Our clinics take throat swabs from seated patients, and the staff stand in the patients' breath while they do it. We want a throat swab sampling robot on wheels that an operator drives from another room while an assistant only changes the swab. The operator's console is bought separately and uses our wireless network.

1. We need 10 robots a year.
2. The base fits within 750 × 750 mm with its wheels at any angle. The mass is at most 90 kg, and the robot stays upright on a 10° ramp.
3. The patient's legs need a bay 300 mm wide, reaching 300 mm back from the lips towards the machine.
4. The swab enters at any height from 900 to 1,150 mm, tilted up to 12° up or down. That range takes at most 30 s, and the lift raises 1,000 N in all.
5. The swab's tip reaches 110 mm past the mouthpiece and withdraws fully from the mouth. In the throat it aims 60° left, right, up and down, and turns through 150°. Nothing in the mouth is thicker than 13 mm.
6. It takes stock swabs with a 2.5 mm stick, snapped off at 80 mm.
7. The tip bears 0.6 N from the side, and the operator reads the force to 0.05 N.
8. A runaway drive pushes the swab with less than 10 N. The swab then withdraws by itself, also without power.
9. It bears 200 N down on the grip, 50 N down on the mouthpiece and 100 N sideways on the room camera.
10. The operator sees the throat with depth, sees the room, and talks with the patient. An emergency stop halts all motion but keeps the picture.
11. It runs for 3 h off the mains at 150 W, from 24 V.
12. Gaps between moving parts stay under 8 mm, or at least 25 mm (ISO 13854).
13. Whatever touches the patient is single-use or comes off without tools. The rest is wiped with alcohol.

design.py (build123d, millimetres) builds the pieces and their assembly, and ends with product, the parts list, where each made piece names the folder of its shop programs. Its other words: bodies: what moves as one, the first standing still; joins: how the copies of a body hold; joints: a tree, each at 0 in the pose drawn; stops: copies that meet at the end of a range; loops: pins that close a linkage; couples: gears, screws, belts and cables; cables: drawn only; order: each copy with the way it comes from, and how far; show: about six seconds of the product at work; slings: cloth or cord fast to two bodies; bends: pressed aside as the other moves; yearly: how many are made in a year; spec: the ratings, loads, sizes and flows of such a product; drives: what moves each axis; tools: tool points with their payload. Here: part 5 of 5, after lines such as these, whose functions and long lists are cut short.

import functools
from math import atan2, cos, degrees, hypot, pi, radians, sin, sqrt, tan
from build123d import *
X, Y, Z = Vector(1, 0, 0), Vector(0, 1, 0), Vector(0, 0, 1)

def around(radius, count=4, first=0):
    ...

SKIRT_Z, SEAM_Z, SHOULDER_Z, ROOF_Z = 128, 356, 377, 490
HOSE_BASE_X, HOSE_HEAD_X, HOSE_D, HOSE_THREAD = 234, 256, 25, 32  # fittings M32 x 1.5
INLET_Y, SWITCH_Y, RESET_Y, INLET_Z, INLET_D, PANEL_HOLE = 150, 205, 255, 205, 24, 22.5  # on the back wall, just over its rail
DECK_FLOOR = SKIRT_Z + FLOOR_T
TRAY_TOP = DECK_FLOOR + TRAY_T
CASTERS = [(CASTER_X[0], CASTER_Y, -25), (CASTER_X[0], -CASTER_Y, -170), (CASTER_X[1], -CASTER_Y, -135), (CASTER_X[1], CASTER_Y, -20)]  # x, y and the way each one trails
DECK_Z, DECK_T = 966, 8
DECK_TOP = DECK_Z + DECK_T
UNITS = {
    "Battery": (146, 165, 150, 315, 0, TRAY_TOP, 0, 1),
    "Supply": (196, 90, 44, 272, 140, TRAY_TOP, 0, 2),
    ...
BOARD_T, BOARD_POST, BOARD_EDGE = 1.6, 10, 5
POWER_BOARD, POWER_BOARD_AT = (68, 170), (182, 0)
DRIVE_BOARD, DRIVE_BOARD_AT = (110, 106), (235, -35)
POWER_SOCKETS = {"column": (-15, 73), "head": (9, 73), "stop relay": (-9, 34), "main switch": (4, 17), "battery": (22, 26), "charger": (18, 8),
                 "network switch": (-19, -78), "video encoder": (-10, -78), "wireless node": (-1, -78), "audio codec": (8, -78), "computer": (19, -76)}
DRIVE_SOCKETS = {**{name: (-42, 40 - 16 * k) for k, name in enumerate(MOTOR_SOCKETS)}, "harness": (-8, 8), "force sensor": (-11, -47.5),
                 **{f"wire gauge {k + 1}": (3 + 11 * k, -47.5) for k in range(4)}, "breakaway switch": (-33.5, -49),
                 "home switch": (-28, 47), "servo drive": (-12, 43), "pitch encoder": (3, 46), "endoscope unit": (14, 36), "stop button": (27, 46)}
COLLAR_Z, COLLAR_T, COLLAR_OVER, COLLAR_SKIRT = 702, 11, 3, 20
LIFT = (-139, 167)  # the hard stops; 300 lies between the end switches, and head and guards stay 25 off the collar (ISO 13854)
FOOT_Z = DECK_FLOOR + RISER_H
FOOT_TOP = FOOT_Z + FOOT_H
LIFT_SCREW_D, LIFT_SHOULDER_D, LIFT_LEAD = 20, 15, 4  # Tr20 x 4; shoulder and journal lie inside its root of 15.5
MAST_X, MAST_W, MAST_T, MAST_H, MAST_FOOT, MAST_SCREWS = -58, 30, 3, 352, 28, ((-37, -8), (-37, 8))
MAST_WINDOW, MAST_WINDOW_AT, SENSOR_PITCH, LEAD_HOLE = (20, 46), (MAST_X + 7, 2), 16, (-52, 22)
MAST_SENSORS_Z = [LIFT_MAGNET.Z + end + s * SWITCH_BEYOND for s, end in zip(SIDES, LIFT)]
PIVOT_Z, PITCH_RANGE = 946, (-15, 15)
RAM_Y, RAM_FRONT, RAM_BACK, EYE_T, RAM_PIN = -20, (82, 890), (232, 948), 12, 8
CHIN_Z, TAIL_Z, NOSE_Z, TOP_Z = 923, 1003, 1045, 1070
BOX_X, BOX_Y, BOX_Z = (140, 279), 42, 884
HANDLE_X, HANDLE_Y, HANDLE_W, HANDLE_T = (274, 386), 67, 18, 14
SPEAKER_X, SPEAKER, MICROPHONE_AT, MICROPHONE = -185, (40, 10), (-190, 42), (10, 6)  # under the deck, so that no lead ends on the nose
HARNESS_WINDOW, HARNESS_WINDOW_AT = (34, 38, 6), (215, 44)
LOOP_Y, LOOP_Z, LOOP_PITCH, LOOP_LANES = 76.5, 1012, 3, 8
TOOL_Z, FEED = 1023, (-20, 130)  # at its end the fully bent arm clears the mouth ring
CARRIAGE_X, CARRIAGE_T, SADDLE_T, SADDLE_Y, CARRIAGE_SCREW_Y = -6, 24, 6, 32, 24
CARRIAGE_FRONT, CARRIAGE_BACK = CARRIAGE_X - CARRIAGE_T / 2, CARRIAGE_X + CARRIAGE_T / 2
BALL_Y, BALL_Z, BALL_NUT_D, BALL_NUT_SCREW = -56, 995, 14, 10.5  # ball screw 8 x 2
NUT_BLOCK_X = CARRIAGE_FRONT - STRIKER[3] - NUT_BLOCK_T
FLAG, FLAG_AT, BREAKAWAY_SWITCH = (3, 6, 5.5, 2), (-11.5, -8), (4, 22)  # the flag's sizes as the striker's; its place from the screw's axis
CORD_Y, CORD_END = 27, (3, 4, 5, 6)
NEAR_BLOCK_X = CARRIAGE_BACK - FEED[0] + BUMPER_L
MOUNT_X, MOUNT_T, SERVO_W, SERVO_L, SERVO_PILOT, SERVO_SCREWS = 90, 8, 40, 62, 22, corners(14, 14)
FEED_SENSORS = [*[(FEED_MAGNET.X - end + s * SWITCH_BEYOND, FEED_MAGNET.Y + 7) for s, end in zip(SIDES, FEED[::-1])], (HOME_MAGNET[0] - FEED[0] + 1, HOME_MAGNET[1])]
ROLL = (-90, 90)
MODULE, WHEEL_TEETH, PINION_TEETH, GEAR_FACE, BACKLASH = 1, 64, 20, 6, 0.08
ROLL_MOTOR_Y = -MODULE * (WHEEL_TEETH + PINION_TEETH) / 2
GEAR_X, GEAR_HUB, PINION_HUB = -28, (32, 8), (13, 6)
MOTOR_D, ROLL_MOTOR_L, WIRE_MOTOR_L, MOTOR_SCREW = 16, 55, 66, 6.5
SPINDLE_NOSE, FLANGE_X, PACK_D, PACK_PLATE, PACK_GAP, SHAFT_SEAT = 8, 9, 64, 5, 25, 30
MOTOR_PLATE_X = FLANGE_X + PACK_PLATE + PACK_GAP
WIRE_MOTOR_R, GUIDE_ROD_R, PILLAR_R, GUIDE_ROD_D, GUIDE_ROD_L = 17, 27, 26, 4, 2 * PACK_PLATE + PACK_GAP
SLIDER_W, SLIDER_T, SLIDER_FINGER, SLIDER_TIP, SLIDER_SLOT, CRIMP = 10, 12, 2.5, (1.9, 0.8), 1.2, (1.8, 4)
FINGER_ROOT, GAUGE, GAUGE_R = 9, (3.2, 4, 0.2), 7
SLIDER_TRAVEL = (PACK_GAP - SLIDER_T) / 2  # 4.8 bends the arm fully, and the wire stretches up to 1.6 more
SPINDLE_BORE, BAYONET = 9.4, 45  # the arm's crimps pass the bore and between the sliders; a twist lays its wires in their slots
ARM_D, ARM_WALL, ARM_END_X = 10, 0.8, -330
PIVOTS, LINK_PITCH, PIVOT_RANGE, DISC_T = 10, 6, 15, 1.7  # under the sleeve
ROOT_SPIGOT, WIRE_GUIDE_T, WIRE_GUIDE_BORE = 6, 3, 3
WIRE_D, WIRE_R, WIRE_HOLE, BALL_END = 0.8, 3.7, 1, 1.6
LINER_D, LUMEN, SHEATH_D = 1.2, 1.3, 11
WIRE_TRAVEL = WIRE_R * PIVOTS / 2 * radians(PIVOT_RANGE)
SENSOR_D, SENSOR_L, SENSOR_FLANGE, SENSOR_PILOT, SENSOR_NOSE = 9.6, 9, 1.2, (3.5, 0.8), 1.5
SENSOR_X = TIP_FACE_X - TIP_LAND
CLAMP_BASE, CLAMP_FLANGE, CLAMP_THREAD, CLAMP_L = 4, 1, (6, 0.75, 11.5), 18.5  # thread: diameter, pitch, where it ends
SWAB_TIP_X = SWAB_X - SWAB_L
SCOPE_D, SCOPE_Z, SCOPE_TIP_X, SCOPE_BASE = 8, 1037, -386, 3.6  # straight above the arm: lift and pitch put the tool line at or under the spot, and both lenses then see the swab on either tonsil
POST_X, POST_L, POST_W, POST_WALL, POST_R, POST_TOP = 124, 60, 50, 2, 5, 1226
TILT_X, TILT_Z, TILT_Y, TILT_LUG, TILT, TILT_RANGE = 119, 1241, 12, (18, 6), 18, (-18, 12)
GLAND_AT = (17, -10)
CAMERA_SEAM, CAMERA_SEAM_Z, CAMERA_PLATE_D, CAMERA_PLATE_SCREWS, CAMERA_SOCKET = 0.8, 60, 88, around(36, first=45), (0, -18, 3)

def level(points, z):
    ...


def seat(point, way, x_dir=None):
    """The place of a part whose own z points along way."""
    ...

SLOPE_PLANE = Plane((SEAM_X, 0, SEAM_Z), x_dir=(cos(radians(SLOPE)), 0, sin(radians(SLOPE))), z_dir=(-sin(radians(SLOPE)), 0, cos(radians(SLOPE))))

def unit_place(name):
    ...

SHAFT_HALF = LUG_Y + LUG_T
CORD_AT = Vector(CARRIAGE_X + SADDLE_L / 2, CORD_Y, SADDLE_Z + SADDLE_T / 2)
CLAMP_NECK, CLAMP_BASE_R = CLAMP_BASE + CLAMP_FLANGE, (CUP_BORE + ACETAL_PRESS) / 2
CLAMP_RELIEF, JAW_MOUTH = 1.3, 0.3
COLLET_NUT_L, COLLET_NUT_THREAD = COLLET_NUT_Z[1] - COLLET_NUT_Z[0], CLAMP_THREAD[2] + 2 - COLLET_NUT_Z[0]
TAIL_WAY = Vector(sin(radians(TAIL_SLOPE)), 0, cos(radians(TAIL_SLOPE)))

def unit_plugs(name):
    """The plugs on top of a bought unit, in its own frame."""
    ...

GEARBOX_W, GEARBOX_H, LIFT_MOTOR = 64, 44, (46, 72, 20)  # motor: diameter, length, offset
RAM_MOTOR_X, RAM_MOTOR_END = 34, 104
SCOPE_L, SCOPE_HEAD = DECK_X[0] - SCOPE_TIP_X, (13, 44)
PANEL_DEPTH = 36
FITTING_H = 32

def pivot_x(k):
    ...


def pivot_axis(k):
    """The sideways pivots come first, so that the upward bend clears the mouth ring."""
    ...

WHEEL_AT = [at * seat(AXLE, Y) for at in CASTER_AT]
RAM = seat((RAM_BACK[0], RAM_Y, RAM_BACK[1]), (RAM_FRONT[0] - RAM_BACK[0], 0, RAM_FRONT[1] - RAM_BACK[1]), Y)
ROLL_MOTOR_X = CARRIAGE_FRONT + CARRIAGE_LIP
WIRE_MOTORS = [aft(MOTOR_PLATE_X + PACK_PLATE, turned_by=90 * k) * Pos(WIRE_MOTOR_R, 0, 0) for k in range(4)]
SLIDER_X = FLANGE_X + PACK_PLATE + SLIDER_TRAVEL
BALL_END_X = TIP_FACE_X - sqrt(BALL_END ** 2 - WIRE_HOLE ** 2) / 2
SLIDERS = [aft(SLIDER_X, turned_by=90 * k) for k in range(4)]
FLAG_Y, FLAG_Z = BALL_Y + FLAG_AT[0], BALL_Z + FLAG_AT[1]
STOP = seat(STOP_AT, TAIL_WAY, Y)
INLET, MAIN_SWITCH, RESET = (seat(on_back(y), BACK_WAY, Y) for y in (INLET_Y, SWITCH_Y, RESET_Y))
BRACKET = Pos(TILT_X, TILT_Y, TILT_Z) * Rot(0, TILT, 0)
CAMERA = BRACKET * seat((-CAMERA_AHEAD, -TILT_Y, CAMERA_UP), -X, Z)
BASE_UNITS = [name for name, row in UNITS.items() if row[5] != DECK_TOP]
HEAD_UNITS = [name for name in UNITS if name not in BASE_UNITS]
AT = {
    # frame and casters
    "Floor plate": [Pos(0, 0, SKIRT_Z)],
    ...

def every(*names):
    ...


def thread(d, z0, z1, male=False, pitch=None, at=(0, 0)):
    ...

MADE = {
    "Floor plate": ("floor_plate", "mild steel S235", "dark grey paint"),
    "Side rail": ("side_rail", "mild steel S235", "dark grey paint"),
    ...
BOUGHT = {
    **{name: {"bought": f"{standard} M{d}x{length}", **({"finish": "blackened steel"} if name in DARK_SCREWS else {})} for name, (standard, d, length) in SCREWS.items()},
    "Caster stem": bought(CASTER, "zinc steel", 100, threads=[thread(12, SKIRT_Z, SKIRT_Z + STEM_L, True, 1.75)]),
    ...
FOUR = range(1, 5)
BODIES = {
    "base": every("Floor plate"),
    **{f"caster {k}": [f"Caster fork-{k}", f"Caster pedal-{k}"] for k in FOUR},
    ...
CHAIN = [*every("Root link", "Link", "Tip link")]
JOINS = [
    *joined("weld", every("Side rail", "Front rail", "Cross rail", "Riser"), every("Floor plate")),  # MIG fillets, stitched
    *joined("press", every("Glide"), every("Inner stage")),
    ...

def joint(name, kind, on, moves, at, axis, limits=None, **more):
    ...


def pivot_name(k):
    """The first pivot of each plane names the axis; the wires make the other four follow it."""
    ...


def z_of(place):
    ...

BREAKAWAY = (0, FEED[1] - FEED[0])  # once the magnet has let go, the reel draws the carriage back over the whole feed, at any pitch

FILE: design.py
JOINTS = [
    *[joint(f"swivel {k}", "hinge", "base", f"caster {k}", (x, y, SKIRT_Z - 20), Z) for k, (x, y, _) in zip(FOUR, CASTERS)],
    *[joint(f"wheel {k}", "hinge", f"caster {k}", f"wheel {k}", at.position, z_of(at)) for k, at in zip(FOUR, WHEEL_AT)],
    joint("lift", "slide", "base", "column", (0, 0, COLLAR_Z), Z, LIFT),
    joint("lift screw", "hinge", "base", "lift screw", (0, 0, FOOT_TOP), Z),
    joint("pitch", "hinge", "column", "head", (0, 0, PIVOT_Z), Y, PITCH_RANGE),
    joint("actuator swing", "hinge", "head", "actuator", RAM.position, Y, (-10, 10)),
    joint("actuator stroke", "slide", "actuator", "actuator rod", RAM.position, z_of(RAM), (-20, 25)),
    joint("camera tilt", "hinge", "head", "camera", BRACKET.position, Y, TILT_RANGE, holds_by=["Friction washer-1", "Camera bracket-1"]),
    joint("feed", "slide", "head", "feed nut", (NUT_BLOCK_X, BALL_Y, BALL_Z), -X, FEED),
    joint("breakaway", "slide", "feed nut", "carriage", (CARRIAGE_X, 0, DECK_TOP + 6), X, BREAKAWAY, after={"feed": FEED[1]}, holds_by=["Breakaway magnet-1", "Breakaway striker-1"]),
    joint("feed screw", "hinge", "head", "feed screw", (NEAR_BLOCK_X, BALL_Y, BALL_Z), X),
    joint("roll", "hinge", "carriage", "tool", (CARRIAGE_X, 0, TOOL_Z), X, ROLL),
    joint("roll pinion", "hinge", "carriage", "pinion", (GEAR_X, ROLL_MOTOR_Y, TOOL_Z), X),
    *[joint(f"wire {k}", "slide", "tool", f"slider {k}", (at * Pos(GUIDE_ROD_R, 0, 0)).position, X, (-SLIDER_TRAVEL, SLIDER_TRAVEL)) for k, at in zip(FOUR, AT["Wire slider"])],
    *[joint(f"wire spindle {k}", "hinge", "tool", f"spindle {k}", at.position, X) for k, at in zip(FOUR, WIRE_MOTORS)],
    *[joint(pivot_name(k), "hinge", f"link {k}" if k else "tool", f"link {k + 1}", (pivot_x(k), 0, TOOL_Z), pivot_axis(k), (-PIVOT_RANGE, PIVOT_RANGE), after={"feed": FEED[1]}) for k in range(PIVOTS)],
]

WIRE_RATIO = WIRE_TRAVEL / PIVOT_RANGE
WIRES = [(1, "bend sideways", -1), (2, "bend up", 1), (3, "bend sideways", 1), (4, "bend up", -1)]
COUPLES = [
    {"follows": "lift screw", "drive": "lift", "ratio": -360 / LIFT_LEAD, "between": ["Lift screw-1", "Lift nut-1"], "unit": True},
    {"follows": "feed screw", "drive": "feed", "ratio": 360 / 2, "between": ["Ball screw-1", "Ball nut-1"], "unit": True},
    {"follows": "roll pinion", "drive": "roll", "ratio": -WHEEL_TEETH / PINION_TEETH, "between": ["Roll pinion-1", "Roll gear-1"]},
    *[{"follows": f"wire {k}", "drive": bend, "ratio": sign * WIRE_RATIO, "cable": True} for k, bend, sign in WIRES],
    *[{"follows": f"wire spindle {k}", "drive": f"wire {k}", "ratio": -360, "between": [f"Wire motor spindle-{k}", f"Wire slider-{k}"]} for k in FOUR],
    *[{"follows": pivot_name(k), "drive": pivot_name(k % 2), "ratio": 1, "cable": True} for k in range(2, PIVOTS)],
]

DRIVES = [
    {"joint": "lift", "by": ["Lift motor-1", "Lift motor output-1"], "rated": 1100, "peak": 2000, "speed": 10},  # 2.6 N m on a 4 mm lead at 28 %
    {"joint": "pitch", "by": ["Pitch actuator-1", "Pitch actuator rod-1"], "rated": 82, "peak": 95, "speed": 5},  # 1500 N on its shortest lever, 55 mm; the handle's load asks 1310 N
    {"joint": "feed", "by": ["Feed servo-1", "Feed servo shaft-1"], "rated": 250, "peak": 500, "speed": 30},  # at the nut; at any pitch the breakaway passes on less than 10 N toward the patient
    {"joint": "roll", "by": ["Roll motor-1", "Roll motor shaft-1"], "rated": 0.34, "peak": 0.5, "speed": 90},
    # 200 N at the spindle, less the friction of slider and guides, is 120 N of wire. Full bend takes 27 N for the sheath and 20 N for the opposite wire,
    # which leaves 73 N on five pivots, where the rated load asks 20 N; 45 degrees a second in all
    {"joint": "bend up", "by": ["Wire motor-2", "Wire motor spindle-2"], "rated": 1.3, "peak": 1.6, "speed": 9},
    {"joint": "bend sideways", "by": ["Wire motor-3", "Wire motor spindle-3"], "rated": 1.3, "peak": 1.6, "speed": 9},
]


def through_links(y, z):
    """The points of a wire in the discs, from the tip link back."""
    return [(f"link {n + 1}", (pivot_x(n) - LINK_PITCH / 2, y, TOOL_Z + z), X) for n in reversed(range(PIVOTS))] + [("tool", (ARM_END_X - DISC_T / 2, y, TOOL_Z + z), X)]


def tendon(k):
    """One of the four wires: stainless rope 7 x 19, 70 N/mm, breaking at 450 N and bent to no less than 55 diameters, from its ball end on the tip link
    to its crimp behind the slider. The motors hold the slacker of each pair at 20 N by its gauge, which takes up crimp error and stretch, and stop at 150 N."""
    y, z = around(WIRE_R)[k]
    ends = [(f"link {PIVOTS}", BALL_END_X - BALL_END / 2), ("tool", FLANGE_X + PACK_PLATE), (f"slider {k + 1}", SLIDER_X + SLIDER_FINGER + CRIMP[1])]
    tip, *rear = [(body, (x, y, TOOL_Z + z), X) for body, x in ends]
    return cable(WIRE_D, [tip, *through_links(y, z), *rear], "steel")


def liner():
    """A PTFE tube 1.2 x 0.9 down the links' centre, flared at both ends, that keeps the sensor's lead from chafing."""
    return cable(LINER_D, [(f"link {PIVOTS}", (SENSOR_X - SENSOR_PILOT[1], 0, TOOL_Z), X), *through_links(0, 0), ("tool", (ARM_END_X + ROOT_SPIGOT, 0, TOOL_Z), X)], "white plastic")


def cable(d, points, finish="black rubber"):
    return {"d": d, "finish": finish, "through": [[body, [round(v, 3) for v in at], [round(v, 3) for v in way]] for body, at, way in points]}


def run(d, *route):
    """The points of a lead that runs straight from corner to corner, bent to 3.5 diameters. A name sets the body for what follows."""
    stops, body = [], "base"
    for item in route:
        if isinstance(item, str):
            body = item
        else:
            stops.append((body, Vector(item)))
    ways = [(b - a).normalized() for (_, a), (_, b) in zip(stops, stops[1:])]
    points = [(*stops[0], ways[0])]
    for (body, at), u, v in zip(stops[1:], ways, ways[1:]):
        half = radians(u.get_angle(v)) / 2
        reach = max(3.5 * d, 8) * tan(half)
        points += [(body, at - u * reach, u), (body, at + (v - u).normalized() * reach * tan(half / 2), (u + v).normalized()), (body, at + v * reach, v)] if half > 0.02 else [(body, at, v)]
    points.append((*stops[-1], ways[-1]))
    return [p for p, after in zip(points, [*points[1:], None]) if after is None or (after[1] - p[1]).length > 0.02]


def lead(d, *route, finish="black rubber"):
    return cable(d, run(d, *route), finish)


def plug(name, k):
    return (unit_place(name) * Pos(unit_plugs(name)[k])).position


def power_socket(name):
    return Vector(*POWER_BOARD_AT, TRAY_TOP + BOARD_POST + BOARD_T) + Vector(POWER_SOCKETS[name])


def drive_socket(name):
    return Vector(*DRIVE_BOARD_AT, DECK_TOP + BOARD_POST + BOARD_T) + Vector(DRIVE_SOCKETS[name])


def rise(start, z, *over):
    """Up from a plug to a height, and along at that height."""
    return [start, *level([(start.X, start.Y), *over], z)]


def hop(start, end, z, *over):
    return [*rise(start, z, *over), (end.X, end.Y, z), end]


def to_back_wall(start, z, place, *over):
    end = (place * Pos(0, 0, -PANEL_DEPTH)).position
    return [*hop(start, end - X * 28, z, *over), end]


# The hose hangs in a slack loop: body, point and direction. Full lift and pitch need 570 of its 760; the rest keeps its bends to 3 diameters with the column down
# Hose, fittings and five leads are one loom, made up on the bench, where the plugs are crimped on after threading. Each lead unplugs in the base and
# on the deck, and the plugs pass the fittings' holes in hood and box one at a time
HOSE = [
    ("base", (HOSE_BASE_X, 0, ROOF_Z + FITTING_H - 4), Z),
    ("base", (242, 48, 594), (0.22, 0.88, 0.43)),
    ("base", (284, 132, 599), (0.6, 0.78, -0.17)),
    ("base", (345, 204, 597), (0.7, 0.63, 0.33)),
    ("head", (408, 222, 660), (0.47, -0.29, 0.83)),
    ("head", (411, 165, 731), (-0.42, -0.74, 0.53)),
    ("head", (348, 99, 754), (-0.74, -0.67, 0.06)),
    ("head", (284, 33, 775), (-0.54, -0.64, 0.55)),
    ("head", (HOSE_HEAD_X, 0, BOX_Z - FITTING_H + 4), Z),
]


def through_hose(d, place, start, height, over, onward, finish="black rubber"):
    """From a plug in the base, through the hose at its place in the bundle and up through the deck's window."""
    side = Vector(place)
    foot, neck = Vector(HOSE_BASE_X, 0, ROOF_Z) + side, Vector(HOSE_HEAD_X, 0, BOX_Z) + side
    base = run(d, *hop(start, foot, height, *over))
    head = run(d, "head", neck, neck + Z * 28, over_window(place, DECK_Z - 12), *onward)
    return cable(d, base + [(body, Vector(at) + side, way) for body, at, way in HOSE] + head, finish)


def over_window(place, z):
    return Vector(*HARNESS_WINDOW_AT, z) + Vector(place) * 1.2


def service_loop(lane, socket):
    """The tool's leads lie one above the other in a loop that rolls with the feed and twists with the roll."""
    z, end = LOOP_Z + LOOP_PITCH * lane, drive_socket(socket)
    x = min(end.X, drive_socket("breakaway switch").X)
    over_board = [(x, LOOP_Y), (x, end.Y), *([(end.X, end.Y)] if end.X > x else [])]
    return [(138, 0, z), "head", *level([(168, 0), (168, 44), (58, 44), (58, LOOP_Y), *over_board], z), end]


def wire_motor_lead(k, lane):
    end = (WIRE_MOTORS[k] * Pos(0, 0, WIRE_MOTOR_L)).position
    return lead(2.5, "tool", end, end + X * 6, *service_loop(lane, f"wire motor {k + 1}"))


def wire_gauge_lead(k):
    """It lies in a slack turn beside its slider, and leaves through the motor plate's grommet."""
    slider, plate = f"slider {k + 1}", MOTOR_PLATE_X - SLIDER_X
    slack = [(slider, (GAUGE_R, 0, SLIDER_FINGER + GAUGE[2]), Z), (slider, (GAUGE_R, 4, 6.7), Y), ("tool", (10, 10, 10.5), Z), ("tool", (6, 6, 14), (-1, -1, 0))]
    points = [(body, (SLIDERS[k] * Pos(at)).position, z_of(SLIDERS[k] * seat((0, 0, 0), way))) for body, at, way in slack]
    through = [(SLIDERS[k] * Pos(1.2, 1.2, z)).position for z in (plate, plate + PACK_PLATE + WIRE_MOTOR_L)]
    return cable(0.8, points + run(0.8, "tool", *through, *service_loop(2.2 + 0.4 * k, f"wire gauge {k + 1}")), "red plastic")


def breakaway_lead():
    x, z = CARRIAGE_FRONT + BREAKAWAY_SWITCH[1], LOOP_Z + LOOP_PITCH * (LOOP_LANES - 1)
    return lead(2.5, "carriage", (x, FLAG_Y, FLAG_Z), (x + 9, FLAG_Y, FLAG_Z), (x + 9, FLAG_Y, z), (104, FLAG_Y, z), *service_loop(LOOP_LANES - 1, "breakaway switch"))

def lift_switch_lead(k):
    x, y, z = MAST_X + MAST_T + 1.5 + 3 * k, LEAD_HOLE[1], MAST_SENSORS_Z[k]
    under = DECK_FLOOR + 34 - 4 * k
    return lead(2.5, *rise(plug("Column controller", 2 + k), 250 + 4 * k, (-94 - 4 * k, 180 + 10 * k), (-94 - 4 * k, y)), (-94 - 4 * k, y, under), (x, y, under), (x, y, z), (x, 12.5, z))


def feed_switch_lead(k):
    (x, y), end, z = FEED_SENSORS[k], plug("Servo drive", 2 - 2 * k), DECK_TOP + 3
    lane, across = y + 8 - 6 * k, 155 + 3.5 * k
    return lead(2.5, "head", *level([(x + 12.5, y), (x + 25, y), (x + 45, lane), (across, lane), (across, end.Y)], z), *level([(across, end.Y), (end.X, end.Y)], end.Z + 10), end)


def home_switch_lead():
    """Round the return reel and over the drive board's edge."""
    (x, y), end, z = FEED_SENSORS[2], drive_socket("home switch"), DECK_TOP + 3
    return lead(2.5, "head", *level([(x + 12.5, y), (x + 30, y), (x + 30, 70), (151, 70), (151, end.Y)], z), *level([(151, end.Y), (end.X, end.Y)], 998), end)


def audio_lead(k, end):
    lane = [(222 - 6 * k, 97 - 4 * k), (-130 + 30 * k, 97 - 4 * k)]
    return through_hose(3, BUNDLE[("speaker", "microphone")[k]], plug("Audio codec", 2 + k), 332 + 8 * k, [(130, 130)], [*level(lane, DECK_Z - 12 - 4 * k), end + X * 24, end])


BUNDLE = {"harness": (4, -3), "camera": (-5, -3), "video": (-5, 4.5), "speaker": (5.5, 5), "microphone": (1.5, 6)}
STOP_END, CAMERA_INLET = (STOP * Pos(-9.5, 0, -26)).position, (CAMERA * Pos(CAMERA_SOCKET)).position
ACTUATOR_END, SCOPE_END = (RAM * Pos(RAM_MOTOR_X + 17, 0, 34)).position, Vector(SCOPE_TIP_X + SCOPE_L + SCOPE_HEAD[1], 0, SCOPE_Z)
LIFT_MOTOR_END = Vector(GEARBOX_W / 2 + LIFT_MOTOR[1] - 8, LIFT_MOTOR[2], FOOT_Z - 25 + LIFT_MOTOR[0] / 2)
GLAND_X, GLAND_Y = POST_X + GLAND_AT[0], GLAND_AT[1]

# Rails
#   230 V 1.5 A: mains inlet with its 4 A fuse -> supply (class II), which charges the battery
#   BAT, 24 V (28.8 V on charge) 12 A at most: battery with its 20 A fuse, and supply -> power board -> main switch
#   +24V 12 A: main switch -> stop relay's contacts, and a 5 A fuse -> the three converters
#   +24M 9 A, cut by the stop relay: a 7.5 A fuse -> column controller; a 7.5 A fuse -> harness -> drive board and servo drive
#   +12PC 2.1 A: converter -> computer
#   +12V 2.8 A: converter -> network switch (and by PoE the camera), wireless node, video encoder, column controller's logic; harness -> drive board, servo drive's logic and endoscope unit
#   +5V 0.8 A: converter -> audio codec. The drive board makes its own 3.3 V 0.3 A for logic, encoders, gauges and force sensor
# Motors, encoders and sensors; no axis has a brake or a fan, and no plug fits a socket with other volts on its pins
#   lift motor, 6 A peak, and its Hall channels: column controller (10 A), lift motor lead; two lift switches: its end inputs, a lead each
#   pitch actuator, 2.4 A peak, with its own end switches: a DRV8871 (3.6 A) on the drive board, actuator lead; pitch encoder: drive board, encoder lead
#   feed servo, 2.5 A peak, and its encoder: servo drive (5 A), servo lead; two feed switches, which watch the nut block: its end inputs, a lead each
#   home switch, the third on the deck, which watches the carriage: drive board, a lead. Unless it is closed, a relay on the drive board opens the pitch actuator's supply,
#     and one on the power board, held through the harness, opens the column controller's +24M
#   breakaway switch, 12 V: an input of the drive board, lead in the service loop. When it opens, the board stops the feed, straightens the arm at once and warns
#     the operator. A bent arm can't pass the mouth ring, so only when the wire encoders read straight does the nut run back to the rear switch, and from there
#     creep until the breakaway switch closes again; the feed's encoder counts as the swab's depth only while it is closed
#   roll motor (0.16 A rated, limited to 0.24 A) and four wire motors (0.3 A, limited to 0.36 A), and their encoders: a DRV8871 and a counter each on the drive board,
#     six-core leads in the service loop; they find their zero on their stops
#   four wire gauges: a bridge amplifier each on the drive board, leads through the motor plate's grommet and the service loop
#   force sensor, which reads the push along the swab and the wipe across it: the drive board's SPI, lead down the liner and through the service loop
#   endoscope: endoscope unit, scope lead, and from there the video lead to the encoder; speaker and microphone: audio codec, a lead each through the hose
#   dome camera: network switch, camera lead through the hose to the coupler on the deck, and a second lead up the post
#   stop button, two channels: stop lead -> drive board -> harness -> power board -> stop relay, which opens +24M; video and all position counts stay on
#   reset button: reset lead -> stop relay, which closes again only when it is pressed. The drive board senses +24M, and drops its targets when that fails
#   CAN runs from the computer over the power board to the column controller, and through the harness to drive board and servo drive
CABLES = [
    cable(HOSE_D, HOSE, "#f0f0ee plastic"),
    *[tendon(k) for k in range(4)],
    liner(),
    cable(0.6, [("carriage", CORD_AT + X * CORD_END[3], X), ("head", (UNITS["Return reel"][3] - UNITS["Return reel"][1] / 2, CORD_Y, CORD_AT.Z), X)], "steel"),  # the return reel's cord
    # in the base; all that ends on the hood has the slack to draw it back by 200 and unplug
    lead(7, *to_back_wall(plug("Supply", 1), 340, INLET, (321, 60), (370, 60))),  # mains
    lead(6, *hop(plug("Supply", 0), power_socket("charger"), 236, (226, 44))),
    lead(7, *hop(plug("Battery", 0), power_socket("battery"), 324)),
    lead(7, *to_back_wall(power_socket("main switch"), 310, MAIN_SWITCH, (214, 130))),
    lead(9, *hop(plug("Stop relay", 0), power_socket("stop relay"), 262)),
    lead(4, *to_back_wall(plug("Stop relay", 1), 250, RESET, (150, RESET_Y))),
    lead(7, *hop(plug("Column controller", 0), power_socket("column"), 240)),
    lead(7, *hop(plug("Column controller", 1), LIFT_MOTOR_END, 228, (LIFT_MOTOR_END.X, 100))),
    *[lift_switch_lead(k) for k in range(2)],
    lead(6, *hop(plug("Computer", 0), power_socket("computer"), 236)),
    lead(4, *hop(plug("Video encoder", 2), power_socket("video encoder"), 206)),
    lead(4, *hop(plug("Network switch", 5), power_socket("network switch"), 214)),
    lead(4, *hop(plug("Wireless node", 1), power_socket("wireless node"), 222, (20, -104))),
    lead(4, *hop(plug("Audio codec", 0), power_socket("audio codec"), 282, (124, 96))),
    # network
    *[lead(5, *hop(plug("Network switch", k), plug(name, n), z, *over), finish="blue plastic") for k, name, n, z, over in (
        (0, "Wireless node", 0, 204, ()), (1, "Video encoder", 0, 204, ()), (2, "Computer", 1, 246, ((150, -210),)), (3, "Audio codec", 1, 290, ((110, -100), (110, 104))))],
    # through the hose
    through_hose(9, BUNDLE["harness"], power_socket("head"), 420, [(191, 145), (310, 145), (310, -3)], hop(over_window(BUNDLE["harness"], DECK_Z), drive_socket("harness"), 1026)[1:]),
    through_hose(5, BUNDLE["camera"], plug("Network switch", 4), 350, [(130, -170), (260, -120)], hop(over_window(BUNDLE["camera"], DECK_Z), plug("Camera coupler", 0), 1016)[1:], "white plastic"),
    through_hose(5, BUNDLE["video"], plug("Video encoder", 1), 362, [(190, -182), (190, -130), (160, -40)], hop(over_window(BUNDLE["video"], DECK_Z), plug("Endoscope unit", 1), 1028, (204, 95), (-60, 95))[1:]),
    audio_lead(0, Vector(SPEAKER_X + SPEAKER[0] / 2, 0, DECK_Z - SPEAKER[1] / 2)),
    audio_lead(1, Vector(*MICROPHONE_AT, DECK_Z) + Vector(MICROPHONE[0] / 2, 0, -MICROPHONE[1] / 2)),
    # up the post; its upper plug is crimped on after the gland
    lead(5, "head", *rise(plug("Camera coupler", 1), 1016, (240, 90)), (190, 60, 1045), (POST_X, 0, 1045), (POST_X, 0, POST_TOP - 90), (GLAND_X, GLAND_Y, POST_TOP - 40), (GLAND_X, GLAND_Y, POST_TOP + 37),
         "camera", CAMERA_INLET, finish="white plastic"),
    # in the head
    lead(3, "head", *rise(drive_socket("stop button"), STOP_END.Z - 6, (286, -12), (286, -76)), *level([(254, -76), (254, 8), (STOP_END.X, 24)], STOP_END.Z), STOP_END),  # with the slack to lift the shell
    lead(4, "actuator", ACTUATOR_END, "head", *hop(Vector(202, 55, ACTUATOR_END.Z), drive_socket("pitch actuator"), 1006)),
    lead(3, "head", (17, SHAFT_HALF + 8, PIVOT_Z), (200, SHAFT_HALF + 8, PIVOT_Z), *hop(Vector(226, 57, PIVOT_Z), drive_socket("pitch encoder"), 1006)),
    lead(4, "head", *hop(drive_socket("servo drive"), plug("Servo drive", 3), 1018, (236, 50), (222, 84))),
    lead(5, "head", *hop(plug("Servo drive", 1), Vector(MOUNT_X + MOUNT_T + SERVO_L - 10, BALL_Y, BALL_Z + SERVO_W / 2), 1039)),
    *[feed_switch_lead(k) for k in range(2)],
    home_switch_lead(),
    lead(3, "head", *hop(drive_socket("endoscope unit"), plug("Endoscope unit", 2), 1018, (244, 100), (-40, 100))),
    lead(4, "head", *rise(plug("Endoscope unit", 0), SCOPE_Z, (SCOPE_END.X + 16, 40)), SCOPE_END + X * 16, SCOPE_END),
    *[wire_motor_lead(k, lane) for k, lane in enumerate((1, 5, 4, 0))],
    *[wire_gauge_lead(k) for k in range(4)],
    breakaway_lead(),
    lead(2.5, "carriage", (ROLL_MOTOR_X + ROLL_MOTOR_L, ROLL_MOTOR_Y, TOOL_Z), (116, ROLL_MOTOR_Y, TOOL_Z), *service_loop(6, "roll motor")),
    # the sensor's lead parts at a 2.8 mm round plug behind the wire motors, which passes the plate's grommet when the arm is drawn out
    cable(0.8, [(f"link {PIVOTS}", (SENSOR_X - 1, 0, TOOL_Z), X), *through_links(0, 0), *run(0.8, "tool", (ARM_END_X + ROOT_SPIGOT, 0, TOOL_Z), (110, 0, TOOL_Z), *service_loop(1.8, "force sensor"))], "red plastic"),
]


def put(names, way=None, travel=60):
    """One step; a name without a number stands for all its copies."""
    names = [names] if isinstance(names, str) else names
    copies = [c for name in names for c in (every(name) if name in AT else [name])]
    return [{"put": copies, **({"from": list(way), "travel": travel} if way is not None else {})}]


def fit(name, travel=40, numbers=None):
    """Copies that come in along their own z: one step for each direction."""
    steps = {}
    for k, at in enumerate(AT[name], 1):
        if numbers is None or k in numbers:
            steps.setdefault(tuple(round(v, 4) + 0.0 for v in z_of(at)), []).append(f"{name}-{k}")
    return [{"put": copies, "from": list(way), "travel": travel} for way, copies in steps.items()]


def way_in(copy, *moves):
    return [{"put": [copy], "path": [list(move) for move in moves]}]


def aside(name, steps, way, travel):
    return [{"group": name, "steps": steps}, *put(f"@{name}", way, travel)]


def rings(joint_name, k, way, travel=40):
    return put([f"{joint_name} outer ring-{k}", f"{joint_name} inner ring-{k}"], way, travel)


def flat(lists):
    return [step for steps in lists for step in steps]


INNER_STAGE_STEPS = [
    *put(["Lift screw", "Lift nut"]), *aside("nut plate", [*put("Nut plate"), *fit("Lift magnet", 10)], Z, 200), *fit("Lift nut screw"), *put("Stop washer", Z), *fit("Stop washer screw"),
    *put("Inner stage", Z, 200), *fit("Nut plate screw"), *fit("Glide shim"), *fit("Glide"),
]
COLUMN_STEPS = [
    *put("Foot"), *rings("Thrust", 1, Z), *put("Bearing cap", Z), *fit("Bearing cap screw"),
    *aside("mast", [*put("Switch mast"), *put("Lift switch", X), *fit("Lift switch screw")], Z, 60), *fit("Mast screw"),
    *aside("inner stage", INNER_STAGE_STEPS, Z, 420), *fit("Lift locknut", 80), *put(["Lift motor", "Lift motor output"], -Z), *fit("Lift motor screw", 70),
    *put("Outer stage", Z, 730), *fit("Outer stage screw"), *aside("collar", [*put("Collar"), *fit("Collar pad", 20), *fit("Pad shim", 20)], Z, 250), *fit("Collar screw"),
    *put("Clevis", Z), *fit("Clevis screw"), *fit("Lock screw"), *fit("Pitch buffer"), *put("Neck guard", -X), *fit("Guard screw"), *put("Tail", Z), *fit("Tail screw"),
]
PACK_STEPS = [
    *put("Spindle"), *fit("Slider rod"), *fit("Pack pillar"),
    *aside("wire motors", [*put("Motor plate"), *fit("Plate grommet"), *flat(put([f"Wire motor-{k}", f"Wire motor spindle-{k}"], X) for k in FOUR), *fit("Wire motor screw"),
                           *flat(aside(f"slider {k}", [*put(f"Wire slider-{k}"), *fit("Wire gauge", numbers=[k])], -X, 60) for k in FOUR)], X, 40),
    *fit("Motor plate screw"),
]
FEED_NUT_STEPS = [*put(["Ball screw", "Ball nut"]), *aside("nut block", [*put("Nut block"), *fit("Breakaway striker"), *fit("Breakaway flag"), *fit("Feed magnet")], X, 120), *fit("Ball nut screw")]
CARRIAGE_STEPS = [
    *put("Carriage"), *fit("Breakaway magnet"), *fit("Breakaway switch"), *rings("Roll", 1, X), *put("Bearing spacer", X), *rings("Roll", 2, X), *fit("Roll keeper washer"), *fit("Roll keeper screw"), *fit("Roll stop"),
    *put(["Roll motor", "Roll motor shaft"], X), *fit("Roll motor screw"),
    *aside("wire drive", PACK_STEPS, X, 130), *aside("roll gear", [*put("Roll gear"), *fit("Roll dog")], -X, 60), *fit("Gear set screw"), *put("Roll pinion", -X), *fit("Pinion set screw"),
    *aside("feed nut", FEED_NUT_STEPS, -X, 120), *rings("Feed", 1, -X), *aside("far block", [*put("Screw block-1"), *fit("Feed buffer", numbers=[1])], -X, 40),
    *aside("near block", [*put("Screw block-2"), *fit("Feed buffer", numbers=[2]), *rings("Feed", 2, X), *rings("Feed", 3, X), *fit("Bearing retainer"), *fit("Feed keeper screw")], X, 60),
    *fit("Feed locknut"), *put("Coupling", X), *aside("servo", [*put("Motor mount"), *put(["Feed servo", "Feed servo shaft"], X), *fit("Servo screw")], X, 40),
]
# The arm is finished on the bench: liner and wires are threaded from the tip, and the crimps are swaged on in the open, where the wires stand 45 out of the shaft
ARM_STEPS = [
    *put("Root link"), *flat([*put(link, -X, 20), *fit("Pivot pin", 10, (2 * k + 1, 2 * k + 2))] for k, link in enumerate(CHAIN[1:])), *fit("Wire ball"),
    *aside("shaft", [*put("Arm shaft"), *put("Sleeve collar", -X)], X, 400), *put("Wire guide", X), *fit("Wire crimp"),
    *fit("Arm sheath", 80), *fit("Force sensor"), *fit("Sensor screw"), *fit("Sensor cup"), *fit("Cup screw"), *fit("Swab clamp"), *fit("Clamp pin", 20), *fit("Collet nut"),
]
HEAD_STEPS = [
    *put("Deck"), *fit("Deck dowel"), *fit("Window trim"), *put("Guide rail", Z), *fit("Guide screw"), *put("Guide runner", X, 90), *put("Feed switch", Z), *fit("Feed switch screw"),
    *put("Pitch lug", -Z), *fit("Lug screw"), *put("Anchor", -Z), *fit("Anchor screw"), *put(["Speaker", "Microphone"], -Z), *put(HEAD_UNITS, Z), *fit("Head unit screw"),
    *aside("saddle", [*put("Saddle"), *fit("Saddle dowel"), *fit("Cord end"), *fit("Home magnet", 10)], Z, 60), *fit("Saddle screw"), *aside("feed unit", CARRIAGE_STEPS, Z, 80), *fit("Carriage screw", 60), *fit("Block screw"),
    *aside("bulkhead", [*put("Bulkhead"), *put("Guide bush", -X), *put("Endoscope", X, 170), *fit("Endoscope set screw")], -X, 60), *fit("Bulkhead screw", numbers=[1, 2, 3]),
    *put("Gusset", Z, 90), *fit("Bulkhead screw", numbers=[4, 5]), *fit("Gusset screw"), *fit("Support pillar"),
    {"group": "arm", "steps": ARM_STEPS}, {**put("@arm", -X, 400)[0], "turn": {"at": [0, 0, TOOL_Z], "axis": list(X), "angle": BAYONET}}, *fit("Arm set screw"),
    *fit("Drive board post"), *put("Drive board", Z), *fit("Drive board screw"), *aside("bridge", [*put("Bridge"), *fit("Bridge grommet"), *put("Lead clip", -Y)], Z, 100), *fit("Bridge screw"),
    *fit("Belly pillar"),
]
SHELL_STEPS = [
    *put("Head shell"), *flat(aside(f"block {k}", [*put(f"Shell block-{k}"), *fit("Shell insert", numbers=[k])], -Z, 80) for k in FOUR),
    *put(["Short panel-1", "Side panel-1", "Side panel-2", "Side panel-3"], Y), *put(["Short panel-2", "Side panel-4", "Side panel-5", "Side panel-6"], -Y),
    *put(["Stop button", "Stop button knob"], TAIL_WAY), *fit("Stop button nut"),
]
NOSE_STEPS = [
    *put("Nose cover"), *put("Nose frame", X, 170), *put("Nose panel-1", Y), *put("Nose panel-2", -Y),
    *put("Chin plate", -Z, 40),
]
HOOD_STEPS = [
    *put("Hood"), *put("Seam strap", -SLOPE_PLANE.z_dir), *fit("Hood strap screw"), *fit("Hose fitting", numbers=[1]), *fit("Hose locknut", numbers=[1]),
    *fit("Mains inlet"), *fit("Inlet nut"), *fit("Main switch"), *fit("Main switch nut"), *fit("Reset button"), *fit("Reset button nut"),
]
ORDER = [
    *put("Floor plate"), *put("Riser", Z), *put("Side rail", Z), *put("Front rail", Z), *put("Cross rail", Z), *fit("Cover shim"),
    *flat(put([f"Caster stem-{k}", *BODIES[f"caster {k}"], *BODIES[f"wheel {k}"]], -Z) for k in FOUR), *put("Caster washer", Z), *fit("Caster nut"),
    *put("Tray", Z), *fit("Tray screw"), *fit("Power board post"), *put("Power board", Z), *fit("Power board screw"), *put(BASE_UNITS, Z, 160), *fit("Base unit screw"),
    *aside("column", COLUMN_STEPS, Z, 160), *fit("Foot bolt"), *put("Hatch", -Z), *fit("Hatch screw"),
    *aside("head", HEAD_STEPS, Z, 100), *aside("pitch shaft", [*put("Pitch shaft"), *rings("Pitch", 2, -Y, 140), *put("Pitch spacer-2", -Y, 140)], Y, 150),
    *put("Pitch spacer-1", -Y), *rings("Pitch", 1, -Y), *put("End washer", -Y), *fit("End washer screw"), *way_in("Pitch set screw-1", X * -90, Z * -120),
    *put("Encoder magnet", Y), *put("Pitch encoder", Y), *fit("Encoder screw"), *put(["Pitch actuator", "Pitch actuator rod"], -Z), *fit("Actuator pin"), *put("Actuator clip", -Z, 30),
    *way_in("Rear guard-1", X * 32, Z * -90), *fit("Rear guard screw"),
    *aside("shell", SHELL_STEPS, Z, 160), *fit("Shell screw"), *fit("Shell tail screw"),
    *aside("nose", NOSE_STEPS, -X, 400), *fit("Nose screw"), *fit("Nose top screw"),
    *put("Lower shell", X, 430), *fit("Lower shell screw"),
    *aside("box", [*put("Actuator box"), *fit("Hose fitting", numbers=[2]), *fit("Hose locknut", numbers=[2])], -Z, 60), *fit("Box screw"), *put("Neck bellows", -Z, 80), *put("Handle", -Z), *fit("Handle screw"),
    *put("Ring support", -X), *fit("Support screw", 60), *put("Sleeve", -X, 150), *put("Swab", -X), *put("Mouth ring", -X),
    *put("Post foot", Z), *fit("Post bolt"), *put("Post", Z), *put("Post cap", Z), *fit("Post screw"), *fit("Camera gland"),
    *aside("camera", [*put("Camera bracket"), *put(["Camera", "Camera dome"], z_of(CAMERA)), *fit("Camera screw", 20),
                      *put("Friction washer-1", -Y, 10), *put("Friction washer-2", Y)], Z, 60),
    *aside("tilt screw", [*put("Tilt screw"), *flat(put(f"Tilt spring-{k}", -Y, 25) for k in (3, 2, 1)), *put("Tilt washer", -Y, 25)], Y, 40), *fit("Tilt nut", 15),
    *aside("hood", HOOD_STEPS, X, 540), *fit("Hood screw"), *put("Front cover", -X, 160), *fit("Front cover screw"), *fit("Seam screw"),
]

PIECES = {**{name: {"folder": folder, "material": material, "finish": finish} for name, (folder, material, finish) in MADE.items()}, **BOUGHT}
PIECES["Swab clamp"].update(flexible=True, threads=[thread(CLAMP_THREAD[0], CLAMP_NECK + CLAMP_RELIEF, CLAMP_THREAD[2], True, CLAMP_THREAD[1])])  # its jaws spring
PIECES["Collet nut"]["threads"] = [thread(CLAMP_THREAD[0], 0, COLLET_NUT_THREAD, pitch=CLAMP_THREAD[1])]
PIECES["Sleeve"]["flexible"] = PIECES["Arm sheath"]["flexible"] = True

product = {
    "name": "Throat swab sampling robot",
    "yearly": 10,
    "pieces": PIECES,
    "bodies": BODIES,
    "joins": JOINS,
    "joints": JOINTS,
    "stops": [
        {"joint": "lift", "at": LIFT[0], "between": ["Lift nut-1", "Bearing cap-1"]},
        {"joint": "lift", "at": LIFT[1], "between": ["Lift nut-1", "Stop washer-1"]},
        *[{"joint": "camera tilt", "at": end, "between": ["Camera bracket-1", "Post cap-1"]} for end in TILT_RANGE],
        {"joint": "feed", "at": FEED[0], "between": ["Carriage-1", "Feed buffer-2"]},
        {"joint": "feed", "at": FEED[1], "between": ["Nut block-1", "Feed buffer-1"]},
        {"joint": "breakaway", "at": BREAKAWAY[0], "between": ["Breakaway magnet-1", "Breakaway striker-1"]},
        {"joint": "breakaway", "at": BREAKAWAY[1], "between": ["Carriage-1", "Feed buffer-2"]},
    ],
    "loops": [{"between": ["actuator rod", "column"], "at": [RAM_FRONT[0], RAM_Y, RAM_FRONT[1]], "axis": list(Y)}],
    "couples": COUPLES,
    "slings": [["Sleeve-1", "tool", f"link {PIVOTS}"], ["Arm sheath-1", "tool", f"link {PIVOTS}"], ["Neck bellows-1", "column", "head"]],
    "bends": [["Arm sheath-1", link] for link in every("Link", "Pivot pin")],  # each link, with the pins that are welded into it
    "drives": DRIVES,
    "tools": [{"on": "Swab-1", "at": [SWAB_TIP_X, 0, TOOL_Z], "payload_kg": 0.06}],
    "cables": CABLES,
    "order": ORDER,
    "show": [
        {"move": {"feed": -17}, "seconds": 0.3},
        {"move": {"lift": 70, "pitch": -6}, "seconds": 1.2},
        {"move": {"feed": 110}, "seconds": 1.2},
        {"move": {"bend up": 3, "bend sideways": 5}, "seconds": 0.7},
        {"move": {"bend sideways": -5, "roll": 60}, "seconds": 0.9},
        {"move": {"bend up": 0, "bend sideways": 0, "roll": 0}, "seconds": 0.7},
        {"move": {"feed": -17}, "seconds": 0.9},
        {"move": {"lift": 0, "pitch": 0}, "seconds": 0.9},
        {"move": {"feed": 0}, "seconds": 0.3},
    ],
    "spec": {
        "grams": 82000,
        "volts": 24, "watts": 150, "run_hours": 3,
        "loads": [
            {"on": "Handle-1", "newtons": 200, "way": [0, 0, -1], "at": [HANDLE_X[1] - HANDLE_W / 2, 0, CHIN_Z]},
            {"on": "Clevis-1", "newtons": 1000, "way": [0, 0, -1]},
            {"on": "Camera-1", "newtons": 100, "way": [0, 1, 0]},
            {"on": "Mouth ring-1", "newtons": 50, "way": [0, 0, -1]},
        ],
    },
}
